# Crop-spraying drone, battery powered

**Who needs it**
- Spraying contractors, who buy through farm machinery dealers and compare offers each season. A machine that stands idle in the season loses them more than it saved.

**What it must do**
- Carry 100 litres (100 kg) and spray a full tank out on one charge.
- Spray up to 35 litres a minute, with drops equally fine at every rate, over a swath of at least 5 m.
- Keep at least 10% of lift in reserve above takeoff weight.
- Follow rows and terrain by itself and see obstacles all round.

**Size and handling**
- Ready to fly: at most 3.6 m square and 1.1 m high.
- Stowed by hand: at most 1.6 x 1.3 m.
- At most 85 kg with battery, tank empty.
- Stands on a 10 degree slope with a full tank.
- The spray gear comes off as one unit with hand tools.

**Battery (already in the contractors' chargers)**
- 52 V, 41 Ah, 14.7 kg, 500 A continuous.
- Body 320 x 204 x 274 mm; a 15 mm lug on each side, its underside 252 mm above the base.
- Sockets open downward, 229 mm above the base and 130 mm ahead of the middle: four for 12 mm contacts on 32 x 20 mm, two for 8 mm guides 80 mm apart.
- Changed in the field without tools.

**Environment**
- 0 to 40 °C, dust, pesticide and fertilizer; hosed down daily.

**Business**
- 20,000 a year.
- Middle of the market: cost matters, but not at the price of breakdowns.
- We are a metal and plastics maker with our own electronics line. We can't mould carbon-filled plastics or wind composites.

## Design

**What the brief loads onto the aircraft**

Takeoff mass is 77 + 100 = 177 kg, or 1,736 N. Three cases follow:
- Hover: 217 N on each of eight rotors, at about 1,700 rpm and 15.5 N m.
- One rotor at its 45 N m peak while its partner hovers: 217 x 45/15.5 + 217 = 847 N on one arm.
- Landing at twice the weight on two legs: 1.7 kN a leg.

**1. Eight rotors on four arms**

Each arm carries two 1,575 mm rotors, one above and one below, turning opposite ways. Neighbouring tips pass about 60 mm apart.
- Eight rotors side by side, three to each edge of a 3.6 m square, could be nearly 1.2 m across. They would sweep 9.0 m² against 7.8 m² and save up to 7% of the power, but they need eight arms, each with a hinge and a lock to work by hand. Eight lose for that, though four arms hover at about 491 A, hardly below the battery's 500 A.
- Four single rotors need about 31 N m each and double the blade pull, and a stopped motor leaves a corner without lift.

**2. Direct drive, with the reserve checked at the rear**

The tank's load sits 110 mm behind the rotors' middle, which puts 100 x 110/1,648 = 6.7 kg more on the rear pair of arms. If the empty aircraft balances about the middle, these rotors need about 16.7 N m. The bought motor kit gives 20 N m rated and 45 N m peak, so no gearing is needed. A 6003 bearing locates the 17 mm shaft and takes up to 630 N of thrust; a 6903 floats on a wave spring.

**3. Blades that fold, moulded in two shots**

Carbon-filled plastic is ruled out, so the blades are glass-filled nylon. The eye is 16 mm thick and would trap voids in one shot, so each blade is moulded round a core of the same nylon. At 2,900 rpm a blade of about 0.43 kg pulls 0.43 x 304² x 0.34 = 13.5 kN. The neck beside the eye is the weakest section, with about 300 mm²: 13,500/300 = 45 MPa.

**4. Arms that break in the middle**

With hinges at the frame, the folded arms would be about 1.62 m long over the motors, just past the limit. The hinges therefore sit 280 mm (front) and 348 mm (rear) out.
- The tubes are bought carbon: 60 x 2.5 mm inside the hinge, 50 x 2 mm outside. Where a rear stub leaves its socket, 847 N x 0.872 m over 6,230 mm³ gives 119 MPa.
- The hinge turns 138 degrees on a 12 mm pin of hardened 17-4PH, which yields at about 1,000 MPa. The peak arm load bends it to about 410 MPa if the locked faces take no share; 304 stainless would yield at about 210. A hand lever hooks two steel links over a keeper and passes dead centre; a catch holds it. An eccentric keeper sets the preload.
- Arm leads bend round a 40 mm drum on the pin. Folding winds on 2.41 x 24 = 58 mm; waves in the stub hold 65 mm.

**5. A frame built round the battery**

Four 40 x 76 mm box beams leave 8 mm before and behind the battery, bridged by rubber buffers. Die-cast corners join the beams and carry the arms and legs. One casting round the whole bay would need a far larger die. At a rear root, 847 x 0.916 = 776 N m pulls each lower M6 screw with 776/(2 x 0.072) = 5.4 kN, so the screws enter a steel plate instead of cast threads. The battery drops in from above, and two sprung latches snap over its lugs.

**6. A tank that can be filled with the battery in place**

The tank runs under the battery and rises behind it to a wide filler. A plain box below the frame would balance better but hide its filler. Blow-moulded HDPE, 3.3 mm thick, resists the chemicals. Legs, tank, pumps and lances form one unit on four M8 bolts; two hook latches hold it while the bolts are out.

**7. Liquid from sump to drop**

Two impeller pumps share the flow. Magnets drive them through closed cups, so no shaft seal can wear. A strainer comes out under their tee by hand. A flow meter and two valves feed four spinning discs on folding lances, under the rear rotors' downwash. Fixed nozzles would tie drop size to pressure. A disc needs a torque of flow x speed x radius²: at 35 litres a minute in all, its motor's 0.15 N m holds only about 5,600 rpm of 14,000. At lower rates the hub board runs the discs slower still, so that the drops match those at 35.

**8. Heavy current on short paths**

Two 24 x 5 mm copper bars join the battery contacts to a power board in the nose: 491/120 = 4.1 A/mm². Each arm gets 20 mm² leads for 116 A in hover. One finned case on each arm holds both speed controllers in the downwash. The arm leads run inside beams, corners and tubes as far as the motor mounts.

**9. Eyes clear of the tank**

The all-round radar and four cameras stand on the nose. A dome lidar looks out to one side and ahead, a pilot camera ahead and a downward radar below. Two satellite antennas, 326 mm apart, give position and heading.

**Making, at 20,000 a year**
- Die casting, A380: corners, hinges, mounts, motor bases, leg heads. Draft everywhere; only seats, faces, grooves and holes are machined.
- Forging: root sockets and blade clamp plates, which carry the highest pulls.
- Injection moulding: nylon for structure, PP for pumps and discs, HDPE for what is welded to the tank, ASA for covers. Even walls, rounded inside corners.
- Extruded beams are sawn and drilled; leg tubes are bent on one radius.
- Stamping: decks, links, nut plates and bus bars. Flat seals are die-cut.
- Bought: motor kits, bearings, carbon tubes, battery, sensors, pump and disc motors, valves, hoses.

**Assembly and service**
1. Glue the spacers into the beams; bond and bolt beams and corners; glue in the nut plates.
2. Fit boards, sensors and battery connector.
3. Screw the stubs to the corners. Build each outer arm with motors, propellers and controller; pin it to its stub and fit the lock.
4. Screw the leads to their terminals; close controllers and nose.
5. Build the leg frame round the tank, with pumps, hoses and lances; test for leaks.
6. Bolt both halves together, fit the hook latches, join two plugs, insert the battery.

To change a blade, four screws free the propeller and one bolt the blade. The strainer needs no tools.

**Check against the brief**
- 100 litres: not shown. I estimate about 100.6, which thicker walls or more shrinkage would use up; to be measured, and the tank must grow if it falls short.
- Full tank on one charge: met on paper at 35 litres a minute. 41 Ah at 491 A lasts 5.0 minutes; spraying takes 2.9. At 14 litres a minute it takes 7.1 while the load shrinks: to be tested.
- 35 litres a minute: to be tested. I estimate 1.4 bar from each pump at 20 litres a minute, against 1 bar of losses.
- Equally fine drops: missed. Discs keep full speed only to 3.5 litres a minute each, 14 in all. Motors that hold it at 35 would draw at least 35 A more and pass the battery's 500 A, so the hub board slows the discs at lower rates until the drops match those at 35. That makes them equal, but not fine. The speed for each rate has to be found by trial, and whether drops that coarse suit the crops is to be tested.
- 5 m swath: to be tested.
- Lift reserve: not shown. The motors have it, 20/16.7 = 1.2 at the rear rotors, but even 10% more lift draws about 491 x 1.1^1.5 = 566 A, past the battery's 500 A. How many seconds its protection allows that has to be asked of the battery's maker and tested; if too few, the rotors must grow.
- Rows, terrain and obstacles: to be tested.
- Open size: met, about 3.23 m square and 0.975 m high, against 3.6 and 1.1.
- Stowed by hand: met, about 1.43 x 1.07 m over the blades, against 1.6 x 1.3.
- Mass: met on paper, 77 kg against 85; to be weighed.
- Slope: met. Even with the mass at arm height, 293/705 gives 22 degrees, against 10.
- Spray gear off as one unit: met, four bolts, two latches and two plugs.
- Battery fit: met as drawn, with sockets 130 mm ahead and 229 mm up, and lugs at 252 mm. The guides leave 0.4 mm a side, so the frame's tolerance has to be worked out. Change without tools: met, but both latches must be held open while the battery is lifted; whether one person manages that easily is to be tested. If not, the latches need a stay that holds them open.
- 40 °C: missed. If the 491 A holds for air at 20 °C, thinner air makes it 491 x (313/293)^0.5 = 507 A, too much for the battery; larger rotors, and whether they still stow, have to be worked out. I expect controller junctions at 123 °C, and 136 °C on a rear arm, which is to be tested. Their capacitors carry about twice the catalogue ripple, so their life is the main doubt. Each controller board needs at least twice as many, counted for the higher current of a rear arm; their number and place, and whether they fit under the present lid, have to be worked out. The model below doesn't have them, and it can't be released without them.
- 0 °C, dust, daily hosing and chemicals: to be tested.
- 20,000 a year: open until cycle times and tool numbers are worked out.
- Breakdowns: life tests of bearings, hinges and pumps are still to come.
- Cost: not costed; needed before release.

Three more margins are thin. A blade's neck sees 45 MPa at peak speed from the pull alone; its bending and fatigue have to be worked out. A blade might twist unstable at 3,240 rpm on the worst assumptions, against 2,900 at peak. A corner's wall may see about 130 MPa at the peak arm load. All three need tests before release, and so does the hinge pin, though it yields only at 1,000/410 = 2.4 times its stress.

design.py (build123d, millimetres) builds the pieces and their assembly, and ends with product, the parts list, where each made piece names the folder of its shop programs. Its other words: bodies: what moves as one, the first standing still; joins: how the copies of a body hold; joints: a tree, each at 0 in the pose drawn; stops: copies that meet at the end of a range; springs: their two ends; cables: drawn only; order: each copy with the way it comes from, and how far; show: about six seconds of the product at work; carries: the load of its use; yearly: how many are made in a year; spec: the ratings, loads, sizes and flows of such a product; drives: what moves each axis; tools: tool points with their payload; balances: it walks, flies, swims or balances. Part 1 of 5:

FILE: design.py
"""Agricultural spraying drone: four folding arms, eight coaxial rotors, 100 litre tank, four rotary atomizers."""

import math
from collections import defaultdict, namedtuple
from functools import cache

from build123d import *


BOTH = (1, -1)
UP, DOWN = (0, 0, 1), (0, 0, -1)
PITCH = {3: 0.5, 4: 0.7, 5: 0.8, 6: 1, 8: 1.25, 10: 1.5}  # ISO 261 coarse
CLEAR = {3: 3.4, 4: 4.5, 5: 5.5, 6: 6.6, 8: 9}  # ISO 273 medium
PILOT = {2.9: 2.3, 3.5: 2.8, 4.2: 3.3, 4.8: 3.8}  # thread-forming screws
GLUE_GAP, SQUEEZE = 0.15, 0.2  # on the diameter of a bonded seat; share by which flat seals are pressed
GROMMET_FLANGE, SEAL_WASHER_T, DOWEL_GRIP = 1.2, 0.5, 0.02  # holes for m6 dowels are reamed under size
INSIDE_R, RIB_ROOT_R, GUSSET_R, SHUT_OFF, EDGE_BREAK = 1.2, 1, 0.8, 3, 0.3  # inside corners of mouldings, lean of an edge where a mould's halves shut, chamfer of cut edges


def polar(r, angle):
    return (r * math.cos(math.radians(angle)), r * math.sin(math.radians(angle)))


def ring_of(r, count, start=0):
    return [polar(r, start + 360 * k / count) for k in range(count)]


def corners(x, y):
    return [(sx * x, sy * y) for sx in BOTH for sy in BOTH]


# Motor, z from the face of its mount
MOTOR_SCREWS = corners(30, 30)
MOTOR_LEAD_AT, MOTOR_LEAD, LEAD_HOLE, MOTOR_PILOT = (-67.5, 0), 14, 16, (20, 2)  # pilot: diameter, height
BASE_FLOOR, BASE_PARTING, BASE_RIM, HUB_TOP = 3, 7, 16, 43
BASE_DRAINS, DRAIN_D = ring_of(51, 4), 4  # one between each two ribs, past the edge of the mount
STATOR_D, STATOR_BORE, STATOR_Z, STATOR_H, SLOTS, POLES = 155, 112, 24, 16, 36, 42
SHAFT_D, SHAFT_COLLAR, SHAFT_Z, SEAT_GRIP = 17.01, 20, (5, 60.5), 0.02  # journals m5; the top bearing, clearance C3, locates in its N7 seat
SEAT_PLAY, PRELOAD_SPRING_T = 0.02, 1  # the low bearing floats in a G6 seat, on a wave spring
LOW_BEARING, LOW_BEARING_Z, BALL_D = (17, 21.2, 30, 7), 8, 4  # 6903: bore, inner ring, outside, width
TOP_BEARING, TOP_BEARING_Z = (17, 22.8, 35, 10), 29  # 6003
RING_Z = TOP_BEARING_Z + TOP_BEARING[3]
RING_GROOVE, CIRCLIP_GROOVE = (37, 1.6), (16.2, 1.1)  # DIN 472 35 and DIN 471 17: diameter, width
YOKE_D, YOKE_BORE, YOKE_Z, CAP_Z = 167, 161, 21, 49
CAP_SPIGOT, CAP_SEAT, CAP_SCREW_Z = STATOR_Z + STATOR_H + 1, 61, 64.5  # the magnets stop on the spigot; the shaft guides the bell before they reach the stator
FAN_D, FAN_Z, FAN_RING_Z, FAN_COVER_Z, VANES, MOTOR_TOP = 180, 51.5, 58, 66, 32, 70
CLAMP_SCREWS, CLAMP_POST = corners(20, 11), 9.5
# Blade clamp and blade
BLADE_PIVOT, ROTOR_D, BLADE_STOP = 60, 1575, 69
PLATE_T, PLATE_BOSS, PLATE_BOSS_D, PLATE_W, ROOT_D, ROOT_T, WASHER_T = 4, 1.5, 28, 40, 46, 16, 1
PIVOT_SLEEVE_D, BLADE_BUSH_D, PIVOT_SPRING_T = 14, 16, 0.8  # the bolt clamps a sleeve; a wave spring sets the friction
CLAMP_GAP = ROOT_T + 2 * WASHER_T + PIVOT_SPRING_T
BLADE_LENGTH = ROTOR_D / 2 - BLADE_PIVOT
BLADE_NECK, BLADE_WIDEST, BLADE_RISE = 30, 160, 40  # from the pivot; how far the tip curves up
BLADE_CHORDS, BLADE_THICK, BLADE_PITCH = (36, 98, 38), (13, 4), 584  # neck, widest, tip; root, tip; 23 inches
BLADE_SKIN, CORE_TAIL, CORE_ROOT = 3.3, 0.78, (38, 6)  # a blade is moulded round a core of the same nylon: share of the chord, eye's diameter and thickness

# Arms of the right side: flange on the frame (x, y), heading, flange to pivot, flange to motor axis, side it folds to
Arm = namedtuple("Arm", "root heading pivot reach side")
FRONT_ARM, REAR_ARM = Arm((213.5, -213.5), -45, 280, 863, 1), Arm((234, 122), 50, 348, 916, -1)
ARM_Z, POD_TILT, ARM_FOLD = 705, 2, 138
STUB_D, STUB_WALL, TUBE_D, TUBE_WALL = 60, 2.5, 50, 2
FLANGE, FLANGE_T, FLANGE_SCREWS, SOCKET_PILOT, SOCKET_SEAT, SOCKET_END = 84, 8, corners(30, 30), 12, -9, 44
SOCKET_SHOULDER, STUB_PIN_D, STUB_PIN_AT, STUB_PINS = 26, 5, 14, (14, 10)  # two pins clock and hold each end of a stub: from its end; lengths at root and fork
# Arm hinge, from its pin: x along the arm, y toward the side it folds to
AXIS_Y, HINGE_FACE, HINGE_PIN_D, BUSH_D = -24, 20, 12, 14
FORK_END, FORK_SEAT, FORK_GAP, FORK_BOSS = -122, -62, 36, 45
TONGUE_SEAT, TONGUE_END, TONGUE_BOSS, TONGUE_BOLT, BOLT_BOSS = 48, 105, 34.9, 86, 31
LEVER_PIN, KEEPER_PIN, CATCH_PIN = (46, -70), (6, -71.5), (-28, -81)  # the hooks pass dead centre by 3 degrees; a pull on the lever draws the catch shut
KEEPER_END, KEEPER_THROW, KEEPER_LAND = 5, 0.4, 6.6  # the eccentric keeper sets the lock's preload
LEVER_BACK, LEVER_EDGE, LEVER_INSIDE, LOCK_PIN_LENGTH = -91, -63.5, 18, 45
LINK_T, LINK_Z, HOOK_FACE, CATCH_BARB = 2.5, 15.2, 8.4, 3  # two steel links inside the lever carry the lock's pull
DRUM_D, DRUM_H, TONGUE_ROOM, BUSH_LENGTH = 39.6, 47, 48, 12  # the leads bend round a drum on the pin
STRIKE_X, STRIKE_Y, STRIKE_T, STRIKE_SCREWS = -31, -67, 2, [(-19, 5.5), (-19, -5.5)]
CATCH_SPRING_X, CATCH_TAIL_Y, CATCH_SPRING = -42, -77, (7, 0.7, 11)  # spring: outside, wire, fitted length
# Motor mount, from the motor axis
MOUNT_HALF, MOUNT_Z, MOUNT_MOUTH, MOUNT_SEAT, MOUNT_END, MOUNT_BOLT, COVER_SCREW_Y = 50, 55, 38, 52, 112, 88, 42
SUPPLY_SLOT_Z, LIGHT = 40, (12, 64)
# Speed controller: x along the arm, y upright, z away from the tube's axis
ESC_AT, ESC_SIZE, ESC_FLOOR_Z, ESC_BOARD_Z, ESC_RIM_Z, ESC_SEAL_T, ESC_LID_T = 208, (160, 116), 40, 45, 64, 2, 2.5
ESC_SCREWS, ESC_BOARD, ESC_BOARD_SCREWS, BOARD_T = corners(74, 52), (134, 96), corners(62, 43), 1.6
ESC_LEADS, ESC_LEAD_Z = {"plus": (36, 8), "upper": (19, MOTOR_LEAD), "signal": (5, 4), "light": (-5, 3), "lower": (-19, MOTOR_LEAD), "minus": (-36, 8)}, 54  # y, diameter
ESC_PADS, PHASE_PITCH = {"plus": (60.5, 28), "upper": (49, 21), "signal": (61, 5), "light": (61, -5), "lower": (49, -21), "minus": (60.5, -28)}, 14
PLATEAU_X = -4
MOTOR_AMPS = 85  # from the battery at the rated 20 N m; 58 hovering at full load
STRAP_X, STRAP_Y, STRAP_W, STRAP_FOOT, STRAP_BOSS, CLAMP_SLIT, REST_REACH = 68, 35, 22, 5.5, 17, 0.4, 85

# Centre frame, right side
BEAM, BEAM_WALL, SIDE_BEAM_X, SIDE_BEAM_Y, CROSS_BEAM_X = (40, 76), 2, 200, (-140, 25), 148
Corner = namedtuple("Corner", "arm beam_y side_end inward depth")  # inward: the way along y to the frame's middle
FRONT_CORNER, REAR_CORNER = Corner(FRONT_ARM, -188, SIDE_BEAM_Y[0], 1, 46), Corner(REAR_ARM, 72, SIDE_BEAM_Y[1], -1, 72)
CORNER_HALF, CORNER_W, CHAMBER_H, BEAM_GRIP, PAYLOAD_BOLT = 42, 48, 80.2, 44, 25
CHAMBER_WALL, CHAMBER_DRAFT, NUT_PLATE, NUT_PLATE_T = 4, 0.52, 76, 6
BOLT_SPACER, BEAM_SPACER = (15, 3, CHAMBER_H), (10, 1.5, BEAM[1] - 2 * BEAM_WALL)
FRAME_TOP, FRAME_BOTTOM, BEAM_TOP, BEAM_BOTTOM = ARM_Z + CORNER_HALF, ARM_Z - CORNER_HALF, ARM_Z + BEAM[1] / 2, ARM_Z - BEAM[1] / 2
HARNESS_X, HARNESS_HOLE = (44, 80), 25
GUARD_X, GUARD_W, GUARD_T, HOOK_LATCH_SCREWS, HOOK_LATCH_T, HOOK_CATCH_PIN = 82, 40, 2.6, [(s * 19, -24) for s in BOTH], 2, (8, 10)
# Nose: each facet of its right half by a point and its outward normal
NOSE_SEAM, NOSE_WALL, NOSE_TIP, NOSE_BACK, NOSE_TOP, NOSE_KEEL = 728, 2.4, -396, -165, 796, 624
NOSE_ROUND, NOSE_GATE, NOSE_SLOT_AT = 7, NOSE_TIP + 1, (102, -186)
NOSE_SEAL_T, NOSE_RIM = 0.8, NOSE_SEAM - 0.55  # foam tape seals the seam
NOSE_FACETS = [((0, NOSE_TIP, NOSE_SEAM), (0, -58, 44)), ((0, NOSE_TIP, NOSE_SEAM), (0, -80, -42)), ((47, NOSE_TIP, NOSE_SEAM), (155, -135, 14)),
               ((47, NOSE_TIP, NOSE_SEAM), (155, -135, -20)), ((0, 0, NOSE_TOP), UP), ((64, 0, NOSE_TOP), (42, 0, 118)), ((0, 0, NOSE_KEEL), DOWN),
               ((44, 0, NOSE_KEEL), (36, 0, -135)), ((0, NOSE_BACK, NOSE_SEAM), (0, 50, 1)), ((0, NOSE_BACK, NOSE_SEAM), (0, 50, -1)),
               ((186, 0, NOSE_SEAM), (50, 0, 1)), ((186, 0, NOSE_SEAM), (50, 0, -1)), ((0, -216, NOSE_TOP), (0, 34, 50))]
NOSE_SCREWS = [(s * x, y) for x, y in ((58, -350), (108, -268)) for s in BOTH]
DECK_T, DECK_HOLE, DECK_BOLTS = 3, 16, [(s * 62, FRONT_CORNER.beam_y) for s in BOTH]
RADAR_Y, RADAR_D, RADAR_SEAM, RADAR_TOP, RADAR_SCREWS, CAMERA_Z = -281, 112, 941, 975, ring_of(62, 4, 45), 958
RADAR_FEET, RADOME_LUG, WELL_WALL = ring_of(32, 2), 2.5, 2.2
RTK_AT, RTK_D, RTK_FOOT, RTK_TOP, RTK_SPIGOT, RTK_SCREW, PEDESTAL_D = (163, -186), 38, 806, 834, 13, 8, 50
LIDAR_AT, LIDAR_HEADING, LIDAR_SIZE, LIDAR_SCREWS = (-168, -295, 712), 205, 65, [(-52, 4), (-52, -24)]
ANTENNA_AT, ANTENNA_SEAT, PILOT_CAMERA_Y, DOWN_RADAR_Y, KEEL_SCREW_X = (118, -230), 640, -328, -268, 20
FLIGHT_Y, FLIGHT_CASE, FLIGHT_BOARD, FLIGHT_SCREWS, DAMPER_H, CASE_SKIRT = -318, (96, 60, 24), (84, 48), corners(37, 19), 4, 3
CASE_BASE_T, CASE_SEAL_T, PANEL_HOLE, PLUG_LENGTH = 3, 2, 8, 18  # the flight and hub cases are sealed, and their leads plug in outside
FLIGHT_Z, FLIGHT_PORT_Z = BEAM_BOTTOM + DAMPER_H + CASE_BASE_T, 15
# Sockets in the sides of the flight case and of the vision computer: side, y, lead
FLIGHT_PORTS = {"supply": (1, 16.5, 5), "main radar": (1, 5.5, 4), "right RTK": (1, -5.5, 3), "payload": (1, -16.5, 3), "left RTK": (-1, 11, 3), "vision": (-1, 0, 4), "downward radar": (-1, -11, 3)}
# Headers on the flight board for their pigtails: connector family and place
FLIGHT_HEADERS = {"supply": ("VH", (36.2, -1)), "main radar": ("XH", (27.8, -3.75)), "right RTK": ("U.FL", (26.4, 17.4)), "payload": ("GH", (36.4, -9)),
                  "left RTK": ("U.FL", (-26.4, 17.4)), "vision": ("XH", (-36.4, -2)), "downward radar": ("GH", (-36.4, -10))}
HEADER_H, SOCKET_TAIL = {"VH": 9.5, "XH": 7, "PH": 6, "GH": 4.2, "U.FL": 1.3}, 4
VISION_PORTS = {"right link": (1, 0, 3), "pilot camera": (1, -12, 3), "lidar": (-1, 14, 4), "flight": (-1, 2, 4), "left link": (-1, -10, 3)}
VISION, VISION_Y, VISION_SCREWS, CAMERA_PORTS = (70, 50, 24), -331, [(s * 18, 4.5) for s in BOTH], (9, -9, -3, 3)
POWER_BOARD, POWER_BOARD_T, POWER_BOARD_AT, POWER_SCREWS, POWER_POST = (190, 66), 4.4, (0, -250), corners(89, 27), 8
PAYLOAD_LEAD_AT, SIGNAL_LEAD_Y, DECK_LEAD_AT = (144, -240), -196, (70, -314)
POWER_TOP = BEAM_BOTTOM + POWER_POST + POWER_BOARD_T
PAYLOAD_PLUG, SIGNAL_PLUG = (10, 22, 48, 642), (3, 10, 34, 616)  # where the spray module unplugs: lead, diameter, length, height
# Battery and its connector
BATTERY, BATTERY_Y, BATTERY_Z, BUFFER_X = (320, 204, 274), -58, 538, 46
GUIDE_TOP, GUIDE_FLOOR, GUIDE_SCREWS = 790, 2.6, [(0, ARM_Z + s * 22) for s in BOTH]
CONNECTOR_H, CONTACTS, CONTACT_D, GUIDE_PINS = 20, corners(16, 10), 12, ring_of(40, 2)
CONNECTOR, CONNECTOR_Y, BAY_W, BAY_FRONT, BAY_SEAL_T, BAY_SILL_H = (107, 56), -6.5, 98, -212, 2, 16
CONNECTOR_TOP, CONNECTOR_FOOT, GUIDE_SEAT, CONTACT_SHANK = 4.5, 4, 15, (11, 5.2)  # the contacts' shanks stand proud of the roof
BUS_BAR_W, BUS_BAR_T, BUS_FRONT, BUS_SCREW_Z, BUS_SCREW_X, TERMINAL_T = 24, 5, -31, 711, 5.5, 7  # the bars bend down to the power board's terminals
DECK_TOP = BEAM_TOP + DECK_T
BUS_Z, BAY_FLOOR = DECK_TOP + CONNECTOR_H - CONTACT_SHANK[1] - BUS_BAR_T, DECK_TOP + CONNECTOR_H + BAY_SEAL_T * (1 - SQUEEZE)
# Battery latch, in its guide's axes: pivot (y, z), width, barb, spring's z, degrees to open
BATTERY_LUG, LATCH_PIVOT, LATCH_W, LATCH_BARB, LATCH_SPRING_Z, LATCH_OPEN = (15, 12), (54, 9), 14, 4, -8, 8
# Where the leads land on the power board
ARM_PADS = {FRONT_ARM: {"plus": (38, -249), "signal": (48, -239), "minus": (58, -229)}, REAR_ARM: {"plus": (32, -261), "signal": (18, -263), "minus": (37, -231)}}
BATTERY_PAD, PAYLOAD_PAD, AVIONICS_PAD = (CONTACTS[0][0], -236), (70, -264), (48, -276)
BATTERY_SLOT = (6, 28)
TERMINAL_PINS, TERMINAL_HOLE = [(2.54 * (i - 1.5), 2.54 * (j - 1.5)) for i in range(4) for j in range(4)], 1.5  # press-fit M5 terminals, 180 A

# Legs of the right side: y of the top, run along y for each millimetre of drop, height of the crossbar, sleeve of its tee
Leg = namedtuple("Leg", "y run bar_z tee corner")
FRONT_LEG, REAR_LEG = Leg(-218, -0.13, 396, (-52, 60), FRONT_CORNER), Leg(82, 0.615, 320, (-62, 54), REAR_CORNER)
LEG_X, LEG_SPLAY, LEG_D, LEG_WALL, KNEE_Z, LEG_FOOT_Z, BEND_R = 207, 0.25, 35, 2, 86, 4, 70
HEAD_BOX, HEAD_SEAT, HEAD_END, HEAD_SIZE = 92, 72, 140, (56, 52)  # down the leg from the frame
HEAD_EARS, HEAD_EAR_X = [(s * HEAD_SIZE[1] / 2, -HEAD_SEAT) for s in BOTH], 24
TOP_TUBE_D, SIDE_TUBE_AT, CROSS_TUBE_AT = 25, (215, 634), (100, 634)
BAR_D, BAR_WALL, BAND_AT, TEE_BRANCH, TEE_EAR, TEE_FLANGE = 28, 2, 400, 76, 11, (80, 29.6, 35)  # flange: diameter, back and face from the leg
TEE_BOLT, TEE_BOSS = 30, 21.5  # the bolt that hangs the tank on the leg: up the leg from the crossbar, and from the split
SKID_D, SKID_Z, SKID_RISE, SKID_KINKS, FOOT_SOCKET, FOOT_TOP = 30, 19, 48, (-200, -115, 265, 350), 56, 44
# Lances: right pivot, heading; x along the lance from its pivot
LANCE_PIVOT, LANCE_HEADING, LANCE_FOLD, LANCE_D = (364, 305), 28, 118, 25
ATOMIZER_SPAN, HEAD_REACH, BRANCH_AT, BRANCH_ANGLE, HEAD_DROP = 1834, 148, 250, 35, 16
LANCE_REACH = (ATOMIZER_SPAN / 2 - LANCE_PIVOT[0]) / math.cos(math.radians(LANCE_HEADING))
NOSE_D, NOSE_END, LANCE_SLOT, LANCE_EYE, LANCE_SEAT, LANCE_ROOT_END = 40, 46, 11, 12, 70, 128
LOCK_THREAD, LOCK_PITCH, LOCK_TRAVEL = (47, 96), 3, 21
ATOMIZER_SCREWS, BRANCH_SPAN, OUTER_SOCKET = ring_of(33, 3), 26, 34

# Tank: lobes and channels, each by its side view (y, z) and the right halves of its front view (x, z) and plan (x, y)
TANK_WALL, TANK_ROUND, TANK_BLEND, SUMP_REAR, HUB_WALL, METER_WALL, LUG_REACH = 3.3, 18, 7, 188, -100, 238, 28
TANK_FRONT, TANK_REAR = (leg.y + leg.run * (FRAME_BOTTOM - leg.bar_z) + leg.corner.inward * LUG_REACH for leg in (FRONT_LEG, REAR_LEG))
BELLY = ([(TANK_FRONT, 358), (TANK_FRONT, 496), (-200, 531), (TANK_REAR, 536), (TANK_REAR, 268), (228, 210), (150, 178), (-60, 220), (-180, 276)],
         [(130, 166), (260, 228), (260, 366), (217, 545)],
         [(212, -235), (252, -192), (258, 150), (255, 232), (218, 272)])
LEDGE_Z, LEDGE_SLOPE = REAR_LEG.bar_z + 28, 0.02  # the tower overhangs the rear lugs and bears on them
TOWER = ([*((TANK_REAR + y, LEDGE_Z + LEDGE_SLOPE * y) for y in (-25, 36)), (356, 400), (434, 504), (434, 734), (410, 752), (250, 755), (140, 752), (114, 730), (114, 470)],
         [(242, 330), (242, 722), (196, 762)],
         [(164, 108), (241, 222), (240, 296), (98, 438)])
STEP = ([(48, 490), (50, 612), (170, 622), (170, 490)], [(206, 480), (178, 630)], [(190, 40), (204, 180)])  # behind the battery
SUMP = ([(14, 250), (36, 158), (70, 134), (140, 128), (SUMP_REAR, 168), (SUMP_REAR, 250)],
        [(48, 122), (104, 150), (140, 260)],
        [(36, 8), (112, 80), (124, 150), (118, 200)])
FRONT_CHANNEL = ([(-300, 190), (-300, 540), (-232, 540), (-186, 398), (HUB_WALL, 345), (HUB_WALL, 190)], [(200, 180), (200, 550)], [(104, -310), (80, -90)])
REAR_CHANNEL = ([(METER_WALL, 190), (METER_WALL, 516), (430, 570), (500, 570), (500, 190)], [(200, 180), (200, 670)], [(55, 228), (90, 510)])
# A flute in each rear facet of the tower keeps it 35 from the lower rotor's tips: its section, out along the diagonal and up
ROTOR_FLUTE = [(420, 480), (345, 552), (345, 622), (420, 694)]
NECK_Y, BLOWN_NECK_D, NECK_FOOT, NECK_D, NECK_TOP, NECK_PITCH, NECK_THREAD = 250, 178, 758, 180, 782, 3, 12
FRONT_LUG_X, REAR_LUG_X, LUG_SIZE, LUG_SCREWS, BOSS_H, BOSS_FOOT, CLAMP_PEG = 136, 94, (64, 56), corners(24, 21.5), 15, 12, 5
CAP_D, CAP_T, CAP_SKIRT, CAP_SEAL_T, SEAL_RECESS, FILLER_H, FILLER_BORE, VENTS, FLAP_PEG = 188, 3, 22, 2, 1.5, 26, 40, [polar(62, a) for a in (200, 250, 300)], 52
PROBE_D, PROBE_HOLE, CAP_EYE = 8, 12, 270
# Pumps: z along their axis from the middle of the tee
OUTLET_AT, OUTLET_WAY, OUTLET_LENGTH = (0, 164, 148), (0, 40, -48), 69.9
PORT_D, PORT_BORE, PORT_PITCH, PORT_THREAD, TEE_ARM, PORT_SEAL = 36, 27, 2, 11, 36, 1.6
VOLUTE_Z, CUP_Z, CUP_END, PUMP_MOTOR_Z, PUMP_END, PUMP_SCREWS, PUMP_LUG = 52, 72, 98, 106, 134, ring_of(33, 4, 22), (84, 88)
PIN_HEAD, VOLUTE_EAR, STRAINER_LENGTH, FILTER_CAP_DEPTH = CUP_Z - 8, 13, 57.5, 12.6
THRUST_D, THRUST_T, IMPELLER_BUSH, IMPELLER_FACE = 12, 1.5, (7, 30), CUP_Z - 3  # the flange of a carbon bush runs on the spindle's collar; bush: seat, length
PUMP_OUTLET, ELBOW_RISE, HOSE_D, HOSE_BORE, CUP_FLANGE, PUMP_EAR, PUMP_LUG_T, COLLAR_LENGTH = (17, 62), 52, 16, 12, 3, 4, 11.6, 22
HUB_Z, HUB_EARS, METER_Z, METER_EARS, VALVE_X, VALVE_OFF = 276, [(s * 37, 42) for s in BOTH], 404, [(s * 33, -14) for s in BOTH], 196, 40
ELBOW_TURN, ELBOW_REACH, HOSE_THREAD, HOSE_TAIL, HOSE_BARB, HOSE_GRIP, METER_TAIL = {1: 18, -1: 48}, 11, 12, 12.4, 13.4, 10, 54
PUMP_HOSE_RUN = {1: (20, 32, 125), -1: (28, 45, 125)}  # bend radius, first straight, last straight; the valve hose's run has its corners before the last
VALVE_HOSE_RUN, HOSE_RIB, HOSE_CUFF = (28, 52, (52, 316, 510), (62, 368, 392), 84), 6, 18
# Atomizers: z from the underside of the hood
ATOMIZER_FLANGE, ATOMIZER_LUG, ATOMIZER_FLOOR, DISC_Z, DISC_D, NIPPLE_Z = -3, 5, -82, -98, 84, -26
NIPPLE_END, CHECK_VALVE = 40, (33, 54, 70)  # from the axis; the check valve's mouth, shoulder and tip

PODS = {"front left": (FRONT_ARM, -1, (-44, -12), 1), "front right": (FRONT_ARM, 1, (-31, 46), -1),
        "rear left": (REAR_ARM, -1, (152, 48), -1), "rear right": (REAR_ARM, 1, (62, 115), 1)}
BLADE_LAG = {"front left upper": 4.5, "front left lower": -1, "front right upper": 2.5, "front right lower": 1.5, "rear left lower": 2, "rear right lower": -1.5}
SIDES = {1: "right", -1: "left"}
BLADE_FOLD, LEVER_OPEN, CATCH_OPEN, SLEEVE_UNDONE = (117, 114), 68.5, 14.5, 360 * LOCK_TRAVEL / LOCK_PITCH  # a blade: ahead, back
BLADE_PARK, PARK_SKEW, REAR_ARM_PARK = 93, 14, 136  # folded blades lie beside the other arm's motors; the rear arm rests on the front one

# ---------------------------------------------------------------- sketches and features
CUT, KEEP = Mode.SUBTRACT, Mode.INTERSECT
Drilled = namedtuple("Drilled", "at along d depth tap tap_depth ream", defaults=(0, 0, 0))


def level(z, x=0, y=0):
    return Plane((x, y, z))


def facing(at, way):
    """A plane whose normal is way; its x axis lies level."""
    way = Vector(way).normalized()
    return Plane(at, x_dir=Vector(UP).cross(way) if abs(way.Z) < 0.9999 else (1, 0, 0), z_dir=way)


def sided(plane, s):
    """A plane of the right side, or its image on the left."""
    image = lambda v: (s * v.X, v.Y, v.Z)
    return Plane(image(plane.origin), x_dir=image(plane.x_dir), z_dir=image(plane.z_dir))


def both_sides(half):
    """The right half of an outline, completed by its mirror image."""
    return [*half, *((-x, y) for x, y in reversed(half))]


def outline(points, r=0, on=Plane.XY, inset=0):
    with BuildSketch(on) as sketch:
        Polygon(*points, align=None)
        if inset:
            offset(amount=-inset, kind=Kind.INTERSECTION)
        if r:
            fillet(sketch.vertices(), r)
    return sketch.sketch


def pad(w, h, r=0, on=Plane.XY, at=((0, 0),)):
    with BuildSketch(on) as sketch:
        with Locations(*at):
            RectangleRounded(w, h, r) if r else Rectangle(w, h)
    return sketch.sketch


def disc(d, on=Plane.XY, at=((0, 0),)):
    with BuildSketch(on) as sketch:
        with Locations(*at):
            Circle(d / 2)
    return sketch.sketch


def spokes(r0, r1, width, count, on=Plane.XY, start=0):
    with BuildSketch(on) as sketch:
        with PolarLocations((r0 + r1) / 2, count, start):
            Rectangle(r1 - r0, width)
    return sketch.sketch


def drafted(sketch, amount, both=False, taper=1, mode=Mode.ADD):
    """An extrusion whose sides lean in by the taper."""
    solids = []
    for face in sketch.faces():
        for way in (face.normal_at() * amount * s for s in (BOTH if both else (1,))):
            solid = Solid.extrude(face, way)
            sides = [f for f in solid.faces() if abs(f.normal_at().dot(way.normalized())) < 0.5]
            solids.append(solid.draft(sides, Plane(face.center(), z_dir=way), taper))
    add(Part() + solids if mode == KEEP else solids, mode=mode)


def spun(profile):
    """The solid of revolution of (radius, z) points."""
    return Solid.revolve(Face(Wire.make_polygon([(r, 0, z) for r, z in profile])), 360, Axis.Z)


def turned(profile, on=Plane.XY, at=((0, 0),), mode=Mode.ADD):
    add([on.location * Pos(*p) * spun(profile) for p in at], mode=mode)


def peg(d, z0, z1, draft=0, on=Plane.XY, at=((0, 0),), mode=Mode.ADD):
    """A round boss or hole, d across at z0, that narrows toward z1 by the draft."""
    tip = d / 2 - abs(z1 - z0) * math.tan(math.radians(draft))
    turned([(0, z0), (d / 2, z0), (tip, z1), (0, z1)], on, at, mode)


def pilot(size, z0, z1, at):
    """Cored holes for thread-forming screws, which enter at z0."""
    peg(PILOT[size] + 0.1, z0, z1, 0.6, at=at, mode=CUT)


def sleeve(bore, d, z0, z1, on=Plane.XY):
    turned([(bore / 2, z0), (d / 2, z0), (d / 2, z1), (bore / 2, z1)], on)


def tapped(at, along, size, depth):
    return Drilled(at, along, round(size - PITCH[size] + 0.01, 1), depth + 3 * PITCH[size], size, depth)


def reamed(at, along, d, depth, grip=0):
    return Drilled(at, along, d - (0.5 if d > 13 else 0.3), depth, ream=round(d - grip, 2))


def drill(holes):
    for h in holes:
        r, point = (h.ream or h.d) / 2, 0.3 * h.d
        thread = [(h.tap / 2, -0.5), (h.tap / 2, h.tap_depth), (r, h.tap_depth)] if h.tap else [(r, -0.5)]
        turned([(0, -0.5), *thread, (r, h.depth), (0, h.depth + point)], facing(h.at, h.along), mode=CUT)


def screw_heads(d, on, at):
    """The flush screws of a bought unit."""
    turned([(d / 2, 0), (d / 2 + 0.4, 0), (d / 2 + 0.4, -0.8), (d / 2, -0.8)], on, at, CUT)
    for place in at:
        extrude(hexagon(d / 2, Plane(on.location * Pos(*place))), -1.2, mode=CUT)


def edges_at(edges, *heights):
    """Those that lie level at one of the heights."""
    return edges.filter_by(lambda e: any(all(abs((e @ t).Z - z) < 0.001 for t in (0, 0.5, 1)) for z in heights))


def inside_corners(edges):
    return edges.filter_by(lambda e: e.is_interior)


def mirrored(piece, about=Plane.XZ):
    with BuildPart() as part:
        add(piece.mirror(about))
    return part.part


# ---------------------------------------------------------------- motor
@cache
def motor_base_casting():
    seat, spring = STATOR_BORE / 2, LOW_BEARING_Z - PRELOAD_SPRING_T
    with BuildPart() as part:
        turned([(0, 0), (72, 0), (82.8, BASE_PARTING - 2), (83, BASE_PARTING), (82.6, BASE_RIM), (80.6, BASE_RIM), (80, 6.5), (71.5, 2), (seat + 2.4, 2),
                (seat + 1.6, STATOR_Z + 0.4), (seat + 0.7, STATOR_Z + 0.4), (seat + 0.3, STATOR_Z + STATOR_H), (seat - 1.6, STATOR_Z + STATOR_H), (seat - 2.6, BASE_FLOOR),
                (20.8, BASE_FLOOR), (20, HUB_TOP), (17, HUB_TOP), (16.6, TOP_BEARING_Z + 0.4), (14.7, TOP_BEARING_Z + 0.4), (14.1, spring + 0.4),
                (12.8, spring + 0.4), (12.5, BASE_FLOOR), (0, BASE_FLOOR)])
        drafted(spokes(19.5, seat - 1, 2.8, 4, level(2), 22.5), 18, taper=1.5)
        extrude(pad(22, 2, on=level(BASE_PARTING), at=[(0, 82.05)]), 1.6, both=True)  # gate land
        drafted(spokes(74, 78.5, 5, 48, level(-1)) - pad(30, 30, on=level(-1), at=[MOTOR_LEAD_AT]), 9, taper=3, mode=CUT)  # cooling air inlets
        peg(MOTOR_PILOT[0] - 0.1, 0, -MOTOR_PILOT[1], 5)
        for z in (0, BASE_PARTING - 1):
            peg(LEAD_HOLE + 7, 2, z, 1, at=[MOTOR_LEAD_AT])
        peg(LEAD_HOLE + 1.6, BASE_PARTING, BASE_FLOOR, 3, at=[MOTOR_LEAD_AT], mode=CUT)
        peg(CLEAR[6] + 0.3, 0, BASE_FLOOR, 3, at=MOTOR_SCREWS, mode=CUT)
        peg(LEAD_HOLE, 0, BASE_FLOOR, 3, at=[MOTOR_LEAD_AT], mode=CUT)
        peg(DRAIN_D, 0, BASE_FLOOR, 3, at=BASE_DRAINS, mode=CUT)
    return part.part


def make_motor_base():
    low, top, groove = (LOW_BEARING[2] + SEAT_PLAY) / 2, (TOP_BEARING[2] - SEAT_GRIP) / 2, RING_GROOVE[0] / 2
    seat, end, spring = STATOR_BORE / 2, STATOR_Z + STATOR_H, LOW_BEARING_Z - PRELOAD_SPRING_T
    with BuildPart() as part:
        add(motor_base_casting())
        turned([(0, spring), (low, spring), (low, TOP_BEARING_Z - 0.5), (low + 0.5, TOP_BEARING_Z), (top, TOP_BEARING_Z), (top, RING_Z), (groove, RING_Z),
                (groove, RING_Z + RING_GROOVE[1]), (top, RING_Z + RING_GROOVE[1]), (top, HUB_TOP - 0.5), (top + 1, HUB_TOP + 0.5), (0, HUB_TOP + 0.5)], mode=CUT)
        turned([(seat, STATOR_Z), (seat + 5, STATOR_Z), (seat + 5, end + 0.5), (seat - 1, end + 0.5), (seat, end - 0.5)], mode=CUT)
    return part.part


def make_stator_core():
    with BuildPart() as part:
        sleeve(STATOR_BORE + 0.05, STATOR_BORE + 9, 0, STATOR_H)
        extrude(spokes(STATOR_BORE / 2 + 3, STATOR_D / 2 - 1, 4.6, SLOTS), STATOR_H)
        extrude(spokes(STATOR_D / 2 - 1.7, STATOR_D / 2 - 0.2, 10.5, SLOTS), STATOR_H)
    return part.part


def make_stator_winding():
    r0, r1 = STATOR_BORE / 2 + 5, STATOR_D / 2 - 2
    with BuildPart() as part:
        extrude(spokes(r0, r1, 10, SLOTS, level(-3.5)), STATOR_H + 7)
        extrude(spokes(r0 - 1, r1 + 1, 4.6, SLOTS), STATOR_H, mode=CUT)
        sleeve(2 * r0 + 2, 2 * r0 + 10, -6, -3)  # phase links
    return part.part


def make_magnet_ring():
    outside = YOKE_BORE - 0.06
    with BuildPart() as part:
        sleeve(STATOR_D + 1, outside, -1, STATOR_H + 1)
        extrude(spokes(STATOR_D / 2, outside / 2 - 0.6, 1.6, POLES, level(-1)), STATOR_H + 2, mode=CUT)
    return part.part


def make_rotor_yoke():
    with BuildPart() as part:
        sleeve(YOKE_BORE, YOKE_D, 0, CAP_Z - YOKE_Z)
        chamfer(part.edges().filter_by(GeomType.CIRCLE), EDGE_BREAK)
    return part.part


SHAFT_TAP = tapped((0, 0, SHAFT_Z[1]), DOWN, 6, 14)


def make_motor_shaft():
    r, collar, groove, (z0, z1) = SHAFT_D / 2, SHAFT_COLLAR / 2, CIRCLIP_GROOVE[0] / 2, SHAFT_Z
    clip, low = LOW_BEARING_Z - CIRCLIP_GROOVE[1], LOW_BEARING_Z + LOW_BEARING[3]
    with BuildPart() as part:
        turned([(0, z0), (r, z0), (r, clip), (groove, clip), (groove, LOW_BEARING_Z), (r, LOW_BEARING_Z), (r, low), (collar, low),
                (collar, TOP_BEARING_Z), (r, TOP_BEARING_Z), (r, z1 - 0.5), (r - 0.5, z1), (0, z1)])
        drill([SHAFT_TAP])
    return part.part


CAP_HOLES = [tapped((x, y, MOTOR_TOP), DOWN, 5, 13) for x, y in CLAMP_SCREWS]


@cache
def rotor_cap_casting():
    spigot = YOKE_BORE / 2
    with BuildPart() as part:
        turned([(8.2, RING_Z - 0.4), (11.2, RING_Z - 0.4), (11.7, CAP_Z), (spigot - 2.4, CAP_Z), (spigot - 2, CAP_SPIGOT), (spigot + 0.3, CAP_SPIGOT), (spigot + 0.5, CAP_Z - 0.4),
                (FAN_D / 2, CAP_Z - 0.4), (FAN_D / 2 - 0.1, FAN_Z), (12, FAN_Z), (11.6, CAP_SCREW_Z), (3.5, CAP_SCREW_Z), (3.3, CAP_SEAT), (7.7, CAP_SEAT)])
        peg(CLAMP_POST + 0.8, FAN_Z - 1, MOTOR_TOP, 1.2, at=CLAMP_SCREWS)
        drafted(spokes(11, 76, 3.6, 6, level(FAN_Z - 1), 30), 7.5, taper=2)
        peg(3.8, MOTOR_TOP, MOTOR_TOP - 12, 2.5, at=CLAMP_SCREWS, mode=CUT)
        peg(44, FAN_Z, CAP_Z, 3, at=ring_of(52, 6), mode=CUT)  # air passes up to the fan
    return part.part


def make_rotor_cap():
    spigot = YOKE_BORE / 2 - 0.02
    with BuildPart() as part:
        add(rotor_cap_casting())
        turned([(0, RING_Z - 1), (13, RING_Z - 1), (13, RING_Z), (SHAFT_D / 2 + 0.4, RING_Z), (SHAFT_D / 2 + 0.01, RING_Z + 0.4), (SHAFT_D / 2 + 0.01, CAP_SEAT), (0, CAP_SEAT)], mode=CUT)
        turned([(spigot - 0.8, CAP_SPIGOT - 0.4), (FAN_D, CAP_SPIGOT - 0.4), (FAN_D, CAP_Z), (spigot, CAP_Z), (spigot, CAP_SPIGOT + 0.4)], mode=CUT)
        drill(CAP_HOLES)
    return part.part


def make_fan_ring():
    with BuildPart() as part:
        sleeve(FAN_D - 24, FAN_D, FAN_RING_Z, FAN_RING_Z + 2)
        drafted(spokes(FAN_D / 2 - 11, FAN_D / 2 - 0.5, 2.2, VANES, level(FAN_RING_Z + 2)), FAN_COVER_Z - FAN_RING_Z - 2, taper=1)
        drafted(spokes(FAN_D / 2 - 11, FAN_D / 2 - 0.5, 2.2, VANES, level(FAN_RING_Z)), FAN_Z - FAN_RING_Z, taper=1)
        fillet(edges_at(part.edges().filter_by(GeomType.LINE), FAN_RING_Z, FAN_RING_Z + 2).group_by(SortBy.LENGTH)[-1], RIB_ROOT_R)
    return part.part


def make_fan_cover():
    r, under = FAN_D / 2, MOTOR_TOP - 1.6
    with BuildPart() as part:
        turned([(0, under), (r - 14, under), (r - 11, FAN_COVER_Z), (r, FAN_COVER_Z), (r - 0.1, FAN_COVER_Z + 1.6), (r - 13, MOTOR_TOP), (0, MOTOR_TOP)])
        peg(CLAMP_POST + 0.3, under, MOTOR_TOP, at=CLAMP_SCREWS, mode=CUT)
        peg(PLATE_BOSS_D + 1, under, MOTOR_TOP, at=ring_of(BLADE_PIVOT, 2), mode=CUT)
    return part.part


# ---------------------------------------------------------------- blades
PLATE_HOLES = [*(Drilled((x, y, PLATE_T), DOWN, CLEAR[5], PLATE_T + 2) for x, y in CLAMP_SCREWS),
               *(Drilled((s * BLADE_PIVOT, 0, PLATE_T + PLATE_BOSS), DOWN, 10.1, PLATE_T + 5) for s in BOTH)]


def clamp_plate_forging():
    with BuildPart() as part:
        with BuildSketch(level(PLATE_T / 2)) as bar:
            SlotCenterToCenter(2 * BLADE_PIVOT, PLATE_W)
        drafted(bar.sketch, PLATE_T / 2, both=True, taper=5)
        peg(PLATE_BOSS_D, PLATE_T, PLATE_T + PLATE_BOSS, 55, at=ring_of(BLADE_PIVOT, 2))
    return part.part


def make_clamp_plate():
    with BuildPart() as part:
        add(clamp_plate_forging())
        drill(PLATE_HOLES)
    return part.part


def make_clamp_block():
    with BuildPart() as part:
        peg(12.4, 0, CLAMP_GAP, 1.5, at=CLAMP_SCREWS)
        drafted(pad(BLADE_STOP, 4, at=[(0, y) for x, y in CLAMP_SCREWS[:2]]), CLAMP_GAP, taper=2)  # their ends stop the folding blades
        drafted(pad(4, 18, at=[(x, 0) for x, y in CLAMP_SCREWS[::2]]), CLAMP_GAP, taper=2)
        peg(6.5, 0, CLAMP_GAP, 2, at=CLAMP_SCREWS, mode=CUT)
    return part.part


def make_blade_washer():
    with BuildPart() as part:
        sleeve(PIVOT_SLEEVE_D + 0.3, PLATE_W - 2, 0, WASHER_T)
    return part.part


def make_pivot_sleeve():
    return ring(10.1, PIVOT_SLEEVE_D - 0.05, CLAMP_GAP)


def make_blade_bush():
    return ring(PIVOT_SLEEVE_D, BLADE_BUSH_D + 0.06, ROOT_T - 1)


def make_pivot_spring():
    return ring(PIVOT_SLEEVE_D + 1, 2 * PIVOT_SLEEVE_D, PIVOT_SPRING_T)  # its waves drawn flat


def blade_row(x):
    """Distance from the pivot, chord, leading edge, thickness and pitch angle of one section."""
    neck, widest, tip = BLADE_CHORDS
    grown = math.sin(math.pi / 2 * min(1, max(0, x - BLADE_NECK) / (BLADE_WIDEST - BLADE_NECK))) ** 2
    out = max(0, (x - BLADE_WIDEST) / (BLADE_LENGTH - BLADE_WIDEST))
    chord = neck + (widest - neck) * grown - (widest - tip) * out ** 1.2
    pitch = math.degrees(math.atan(BLADE_PITCH / math.tau / math.hypot(x + BLADE_PIVOT, 220)))
    return (x, chord, chord * (0.5 - 0.17 * grown), BLADE_THICK[0] - (BLADE_THICK[0] - BLADE_THICK[1]) * x / BLADE_LENGTH, pitch * grown)


BLADE_ROWS = [blade_row(11 + (BLADE_LENGTH - 11) * k / 19) for k in range(20)]
CORE_ROWS = [(x, chord, lead, CORE_ROOT[1] - 0.2 - x / 140, pitch) for x, chord, lead, _, pitch in sorted([blade_row(BLADE_NECK), *BLADE_ROWS[:15]])]


def blade_point(row, along, above=0):
    """A point of a blade section: along the chord from 0 at the nose to 1, and above it."""
    x, chord, lead, _, pitch = row
    return Vector(x, lead - along * chord, above).rotate(Axis.X, pitch) + Vector(0, 0, (chord / 2 - lead) * math.sin(math.radians(pitch)) + BLADE_RISE * (max(0, x - BLADE_NECK) / (BLADE_LENGTH - BLADE_NECK)) ** 1.5)


def core_point(row, along, above=0):
    nose = BLADE_SKIN / row[1]
    return blade_point(row, nose + along * (CORE_TAIL - nose), above + BLADE_SKIN * blade_camber(row) * 0.7)


def blade_camber(row):
    return min(row[4] / 20, 0.35)


def blade_section(row, at=blade_point):
    thick, camber = row[3], blade_camber(row)
    steps, half = (0, 0, 0.3, 1), (0, 0.64 * thick, 0.64 * thick, 0.55)  # thickest a quarter of the chord behind the nose
    top = [at(row, u, h * (1 + camber)) for u, h in zip(steps, half)]
    under = [at(row, u, -h * (1 - camber)) for u, h in zip(steps, half)]
    tail = Edge.make_line(under[-1], top[-1]) if at is blade_point else Edge.make_bezier(under[-1], at(row, 1.03, 0.1), top[-1])
    return Face(Wire([Edge.make_bezier(*reversed(top)), Edge.make_bezier(*under), tail]))


@cache
def blade_form():
    with BuildPart() as part:
        r, z, bore = ROOT_D / 2, ROOT_T / 2, BLADE_BUSH_D / 2
        turned([(bore, -z), (r - 0.2, -z), (r, 0.1), (r - 0.2, z), (bore, z)], Plane.XY.rotated((0, 0, 150)))
        loft([blade_section(row) for row in BLADE_ROWS])
        extrude(pad(2, 4.4, at=[(1 - r - 0.05, 0)]), 1.7, both=True)  # gate land
    return part.part


@cache
def blade_core():
    with BuildPart() as part:
        r, z = CORE_ROOT[0] / 2, CORE_ROOT[1] / 2
        turned([(0, -z), (r - 0.1, -z), (r, 0.1), (r - 0.1, z), (0, z)], Plane.XY.rotated((0, 0, 150)))
        loft([blade_section(row, core_point) for row in CORE_ROWS])
        extrude(pad(2, 4.4, at=[(1 - r - 0.05, 0)]), 1.7, both=True)  # gate land
        for row in CORE_ROWS[5::4]:  # pegs centre it in the blade's mould
            turned([(0, -9), (1.2, -9), (1.6, 0), (1.2, 9), (0, 9)], Plane(core_point(row, 0.3)))
    return part.part


@cache
def make_ccw_blade_core():
    with BuildPart() as part:
        add(blade_core())
        add(blade_form(), mode=KEEP)
    return part.part


def make_cw_blade_core():
    return mirrored(make_ccw_blade_core())


@cache
def make_ccw_blade():
    with BuildPart() as part:
        add(blade_form())
        add(blade_core(), mode=CUT)
    return part.part


def make_cw_blade():
    return mirrored(make_ccw_blade())


# ---------------------------------------------------------------- arms
def carbon_tube(d, wall, length, bolts=(), hole=6.2):
    with BuildPart() as part:
        sleeve(d - 2 * wall, d, 0, length, Plane.YZ)
        for x in bolts:
            peg(hole, -d, d, at=[(x, 0)], mode=CUT)
    return part.part


def stub_tube(arm):
    length = arm.pivot + FORK_SEAT - SOCKET_SEAT
    return carbon_tube(STUB_D, STUB_WALL, length, (STUB_PIN_AT, length - STUB_PIN_AT), STUB_PIN_D + 0.05)


def arm_tube(arm):
    length = arm.reach - arm.pivot - TONGUE_SEAT - MOUNT_SEAT
    return carbon_tube(TUBE_D, TUBE_WALL, length, (TONGUE_BOLT - TONGUE_SEAT, length + MOUNT_SEAT - MOUNT_BOLT))


def make_front_stub():
    return stub_tube(FRONT_ARM)


def make_rear_stub():
    return stub_tube(REAR_ARM)


def make_front_arm_tube():
    return arm_tube(FRONT_ARM)


def make_rear_arm_tube():
    return arm_tube(REAR_ARM)


SOCKET_HOLES = [*(Drilled((*at, FLANGE_T), DOWN, CLEAR[6], FLANGE_T + 1) for at in FLANGE_SCREWS),
                *(reamed((0, s * FLANGE / 2, SOCKET_SEAT + STUB_PIN_AT), (0, -s, 0), STUB_PIN_D, 16, DOWEL_GRIP) for s in BOTH)]


def root_socket_forging():
    r = STUB_D / 2
    with BuildPart() as part:
        drafted(pad(FLANGE, FLANGE, 11), FLANGE_T, taper=3)
        loft([pad(FLANGE - 2, FLANGE - 2, 10, level(FLANGE_T)), pad(STUB_D + 7, STUB_D + 7, r + 2.5, level(SOCKET_SHOULDER))])
        peg(STUB_D + 7.4, FLANGE_T, SOCKET_END, 2.1)
        for x, y in FLANGE_SCREWS:  # pockets for the screw heads
            drafted(pad(31.4, 11.4, 5.6, Plane((x, y, FLANGE_T), x_dir=(x, y, 0)), [(10, 0)]), SOCKET_SHOULDER - FLANGE_T, taper=-5, mode=CUT)
        peg(STUB_D + 6, 0, -SOCKET_PILOT, 2)
        turned([(0, -SOCKET_PILOT), (r - 3.2, -SOCKET_PILOT), (r - 3, SOCKET_SEAT + 0.4), (r - 1.5, SOCKET_SEAT + 0.4), (r - 0.3, SOCKET_END), (0, SOCKET_END)], mode=CUT)
    return part.part


def tube_seat(d, floor, mouth, on=Plane.XY):
    """A bored seat for a bonded tube, with its lead-in."""
    r = (d + GLUE_GAP) / 2
    turned([(0, floor), (r, floor), (r, mouth - 0.5), (r + 1, mouth + 0.5), (0, mouth + 0.5)], on, mode=CUT)


def make_root_socket():
    with BuildPart() as part:
        add(root_socket_forging())
        tube_seat(STUB_D, SOCKET_SEAT, SOCKET_END)
        drill(SOCKET_HOLES)
    return part.part


def across(x, y=AXIS_Y):
    return facing((x, y, 0), (1, 0, 0))

def faceted(x, w, h, bevel):
    """A hinge section at x, by half width and half height, drafted from its middle."""
    return outline(both_sides([(w - bevel - 0.7, -h), (w - 0.7, bevel - h), (w, 0), (w - 0.7, h - bevel), (w - bevel - 0.7, h)]), on=across(x))


def web(a, b, width, on=Plane.XY):
    """A strip from a to b."""
    side = (Vector(b) - Vector(a)).normalized().rotate(Axis.Z, 90) * width / 2
    return outline([tuple(p)[:2] for p in (Vector(a) - side, Vector(b) - side, Vector(b) + side, Vector(a) + side)], on=on)


def pin_lug(at, roots):
    half = LINK_Z - 0.2
    for root in roots:
        drafted(web(at, root, 4.5), half - 2, both=True, taper=1.5)
    turned([(0, -half), (6, -half), (6.5, 0), (6, half), (0, half)], at=[at])
    extrude(pad(15, 7, at=[(at[0], at[1] - 3.1)]), 2, both=True)  # gate land
    turned([(0, -half), (2.6, -half), (1.9, 0), (2.6, half), (0, half)], at=[at], mode=CUT)


FORK_SOCKET, TONGUE_SOCKET = facing((0, AXIS_Y, 0), (-1, 0, 0)), across(0)
STUB_BORE, FORK_PIN_X = STUB_D / 2 - STUB_WALL, FORK_SEAT - STUB_PIN_AT
FORK_HOLES = [*(reamed((FORK_PIN_X, AXIS_Y, s * (STUB_BORE + STUB_PINS[1])), (0, 0, -s), STUB_PIN_D, 12, DOWEL_GRIP) for s in BOTH),
              reamed((0, 0, FORK_BOSS), DOWN, HINGE_PIN_D, 2 * FORK_BOSS + 6), reamed((*KEEPER_PIN, LEVER_INSIDE), DOWN, 6, 2 * LEVER_INSIDE + 4, -0.03),
              *(tapped((x, STRIKE_Y, z), (0, 1, 0), 3, 11) for x, z in STRIKE_SCREWS), tapped((KEEPER_PIN[0], KEEPER_PIN[1] - KEEPER_LAND, 0), (0, 1, 0), 3, 5)]
TONGUE_HOLES = [reamed((0, 0, TONGUE_BOSS), DOWN, BUSH_D, 2 * TONGUE_BOSS + 7), reamed((*LEVER_PIN, LEVER_INSIDE), DOWN, 6, 2 * LEVER_INSIDE + 4, DOWEL_GRIP),
                Drilled((TONGUE_BOLT, AXIS_Y, BOLT_BOSS), DOWN, 6.2, 2 * BOLT_BOSS + 3)]


def fork_room():
    with BuildPart() as part:
        loft([pad(48, 48, 20, across(FORK_SEAT + 3)), pad(60, 62, 24, across(FORK_SEAT + 5)), pad(67, 68.6, 7, across(-41)), pad(69.4, 71.2, 7, across(HINGE_FACE + 1))], ruled=True)
        loft([pad(60, 68.6, on=across(-44, 20)), pad(60, 71.2, on=across(HINGE_FACE + 1, 20))])
        extrude(outline([(-50, 9.5), (-24, 10), (-24, 60), (-50, 60)]), 50, both=True, mode=CUT)
    return part.part


def hinge_fork_casting():
    stop = lambda x, y: tuple(Vector(x, y).rotate(Axis.Z, ARM_FOLD))[:2]  # a point of the folded tongue
    eye = [polar(HINGE_FACE + 0.3, a) for a in range(0, ARM_FOLD, 23)]
    with BuildPart() as part:
        loft([faceted(-100, 29, 29, 16), faceted(-62, 35, 35.5, 18), faceted(-42, 38, 40, 9), faceted(HINGE_FACE, 38, 40, 9)], ruled=True)
        extrude(pad(44, 30, at=[(-2, 8)]), 40, both=True)
        drafted(outline([(-100, -70), (24, -70), (24, -4), *eye, stop(HINGE_FACE + 0.8, 0), stop(HINGE_FACE + 0.8, 14.5), stop(60, 14.5), (-100, 30)]), 41, both=True, taper=1, mode=KEEP)
        peg(STUB_D + 8, -FORK_SEAT - 3, -FORK_END, 1.3, FORK_SOCKET)
        for s in BOTH:
            peg(24, s * 39, s * FORK_BOSS, 8)
            peg(12, s * 31, s * (STUB_BORE + STUB_PINS[1]), 5, at=[(FORK_PIN_X, AXIS_Y)])
            for end in ((-52, -12), (-48, -44), (-14, -50), (16, -50)):
                drafted(web((0, 0), end, 3.4, level(s * 37)), s * 6.5, taper=3)
        pin_lug(KEEPER_PIN, [(KEEPER_PIN[0] + s * 9, -59) for s in BOTH])
        drafted(pad(13, 22, 2, facing((-19.5, -59.5, 0), (0, -1, 0))), -59.5 - STRIKE_Y, taper=2)
        add(fork_room(), mode=CUT)
        peg(STUB_D - 0.6, -FORK_END, 0.4 - FORK_SEAT, 1.2, FORK_SOCKET, mode=CUT)
        peg(45, 1 - FORK_SEAT, -FORK_SEAT - 4, 4, FORK_SOCKET, mode=CUT)
        for s in BOTH:
            peg(HINGE_PIN_D - 1.5, s * FORK_BOSS, s * 30, 3, mode=CUT)
    return part.part


def make_hinge_fork():
    with BuildPart() as part:
        add(hinge_fork_casting())
        tube_seat(STUB_D, -FORK_SEAT, -FORK_END, FORK_SOCKET)
        extrude(pad(80, 2 * FORK_GAP, 6, across(-12, 22)), 40, mode=CUT)  # thrust faces of the bushes
        drill(FORK_HOLES)
    return part.part


def tongue_room():
    with BuildPart() as part:
        loft([pad(54, TONGUE_ROOM, 9, across(HINGE_FACE)), pad(42, 42, 18, across(TONGUE_SEAT - 3))])
        loft([pad(160, TONGUE_ROOM + 3.2, on=across(-60)), pad(160, TONGUE_ROOM, on=across(HINGE_FACE))])
    return part.part


def hinge_tongue_casting():
    with BuildPart() as part:
        extrude(faceted(HINGE_FACE, 38, 40, 9), 5)
        extrude(outline([(HINGE_FACE + x, z) for x, z in ((0, -27), (0.4, -41), (3.4, -41), (4.4, 0), (3.4, 41), (0.4, 41), (0, 27))], on=Plane.XZ), 90, both=True, mode=KEEP)
        loft([faceted(HINGE_FACE + 1, 32, 32, 8), faceted(70, 24, 24, 13)])
        peg(TUBE_D + 8, TONGUE_SEAT - 6, TONGUE_END, 1.3, TONGUE_SOCKET)
        drafted(outline([(HINGE_FACE + 2, 4), *(polar(19, a) for a in range(60, 211, 30)), (10, -47), (HINGE_FACE + 2, -47)]), 33, both=True, taper=1.2)
        for s in BOTH:
            peg(23, s * 32.5, s * TONGUE_BOSS, 5)
            peg(BUSH_D - 1.5, s * TONGUE_BOSS, s * 22, 3, mode=CUT)
            peg(14, s * 20, s * BOLT_BOSS, 3, at=[(TONGUE_BOLT, AXIS_Y)])
            drafted(web((HINGE_FACE + 2, AXIS_Y), (TONGUE_BOLT, AXIS_Y), 3.6, level(s * 22)), s * 8, taper=2)
        pin_lug(LEVER_PIN, [(LEVER_PIN[0] - 14, -51), (LEVER_PIN[0] + 3, -49)])
        add(tongue_room(), mode=CUT)
        peg(TUBE_D - 0.6, TONGUE_END, TONGUE_SEAT + 0.4, 1.2, TONGUE_SOCKET, mode=CUT)
        peg(41.5, TONGUE_SEAT + 1, TONGUE_SEAT - 4, 4, TONGUE_SOCKET, mode=CUT)
    return part.part


def make_hinge_tongue():
    with BuildPart() as part:
        add(hinge_tongue_casting())
        tube_seat(TUBE_D, TONGUE_SEAT, TONGUE_END, TONGUE_SOCKET)
        drill(TONGUE_HOLES)
    return part.part


HINGE_PIN_TAP = tapped((0, 0, 0.2 - 2 * FORK_BOSS), UP, 8, 18)


def hinge_pin_profile(stock=0):
    r, tip = HINGE_PIN_D / 2 - 0.02 + stock, HINGE_PIN_TAP.at[2]
    return [(0, tip), (r - 0.6, tip), (r, tip + 0.8), (r, 0), (9.5, 0), (9.5, 2.4), (8.5, 3.6), (0, 3.6)]


def make_hinge_pin():
    with BuildPart() as part:
        turned(hinge_pin_profile())
        drill([HINGE_PIN_TAP])
    return part.part


KEEPER_SHOULDER = LINK_Z - 0.1
KEEPER_HOLE = Drilled((KEEPER_END / 2, -KEEPER_THROW, LOCK_PIN_LENGTH / 2 + 1.5), (-1, 0, 0), 2, KEEPER_END + 1)  # for a tommy bar


def make_keeper_pin():
    with BuildPart() as part:
        peg(6, -KEEPER_SHOULDER, KEEPER_SHOULDER)
        peg(KEEPER_END, -LOCK_PIN_LENGTH / 2, LOCK_PIN_LENGTH / 2 + 4, at=[(0, -KEEPER_THROW)])
        drill([KEEPER_HOLE])
    return part.part


def make_hinge_bush():
    r = HINGE_PIN_D / 2 + 0.01
    with BuildPart() as part:
        turned([(r, 1 - BUSH_LENGTH), (BUSH_D / 2 + 0.02, 1 - BUSH_LENGTH), (BUSH_D / 2 + 0.02, 0), (10, 0), (10, 1), (r, 1)])
    return part.part


def make_cable_drum():
    r, bore, half = DRUM_D / 2, HINGE_PIN_D / 2 + 0.15, DRUM_H / 2
    upper = [(bore + 0.3, half), (bore + 2, half), (bore + 2.3, 1), (r - 2.3, 1), (r - 2, half), (r - 0.3, half)]
    with BuildPart() as part:
        turned([(bore, 0), *upper, (r, 0), *((x, -z) for x, z in reversed(upper))])
        fillet(edges_at(part.edges(), 1, -1), INSIDE_R)
    return part.part


HOOK_X, HOOK_FLOOR = KEEPER_PIN[0] - KEEPER_END / 2, KEEPER_PIN[1] - KEEPER_THROW - KEEPER_END / 2


def make_lock_link():
    back, edge, nose, heel = LEVER_BACK + 4.6, LEVER_EDGE - 0.3, CATCH_PIN[0] - 6, LEVER_PIN[0] + 6.6
    with BuildPart() as part:
        extrude(outline([(nose, back), (heel, back), (heel, edge - 3), (heel - 3, edge), (HOOK_X + 12, edge), (HOOK_X + 9, HOOK_FLOOR), (HOOK_X, HOOK_FLOOR),
                         (HOOK_X, HOOK_FLOOR + HOOK_FACE), (HOOK_X - 1, edge), (HOOK_X - 11, edge), (nose, back + 11)], 1.2), LINK_T)
        peg(6.1, 0, LINK_T, at=[LEVER_PIN], mode=CUT)
        peg(4.1, 0, LINK_T, at=[CATCH_PIN], mode=CUT)
    return part.part


LEVER_HOLES = [Drilled((LEVER_PIN[0], 23, LEVER_PIN[1] - LEVER_BACK), (0, -1, 0), 6.1, 49), *(reamed((CATCH_PIN[0], s * 22.3, CATCH_PIN[1] - LEVER_BACK), (0, -s, 0), 4, 8, DOWEL_GRIP) for s in BOTH)]


def lock_lever_casting():
    """Lies on its back: x as in the hinge, z toward the arm."""
    depth, hook, floor = LEVER_EDGE - LEVER_BACK, HOOK_X - 1, HOOK_FLOOR - 1 - LEVER_BACK
    with BuildPart() as part:
        extrude(outline(both_sides([(18.5, 0), (22.3, 4), (21.8, depth), (LEVER_INSIDE + 0.6, depth), (LEVER_INSIDE - 0.2, 4.4), (LEVER_INSIDE - 1.5, 3)]), on=Plane.YZ), 80, both=True)
        side = [(-62, 0), (72, 0), (72.2, 3), (53, depth), (hook + 13, depth), (hook + 10, floor), (hook, floor), (hook - 1, depth), (-44, depth), (-62.2, 3)]
        extrude(outline(side, on=Plane.XZ), 30, both=True, mode=KEEP)
        peg(5.2, 2, 5.5, 5, at=[(CATCH_SPRING_X, 0)])
    return part.part


def make_lock_lever():
    with BuildPart() as part:
        add(lock_lever_casting())
        drill(LEVER_HOLES)
    return part.part
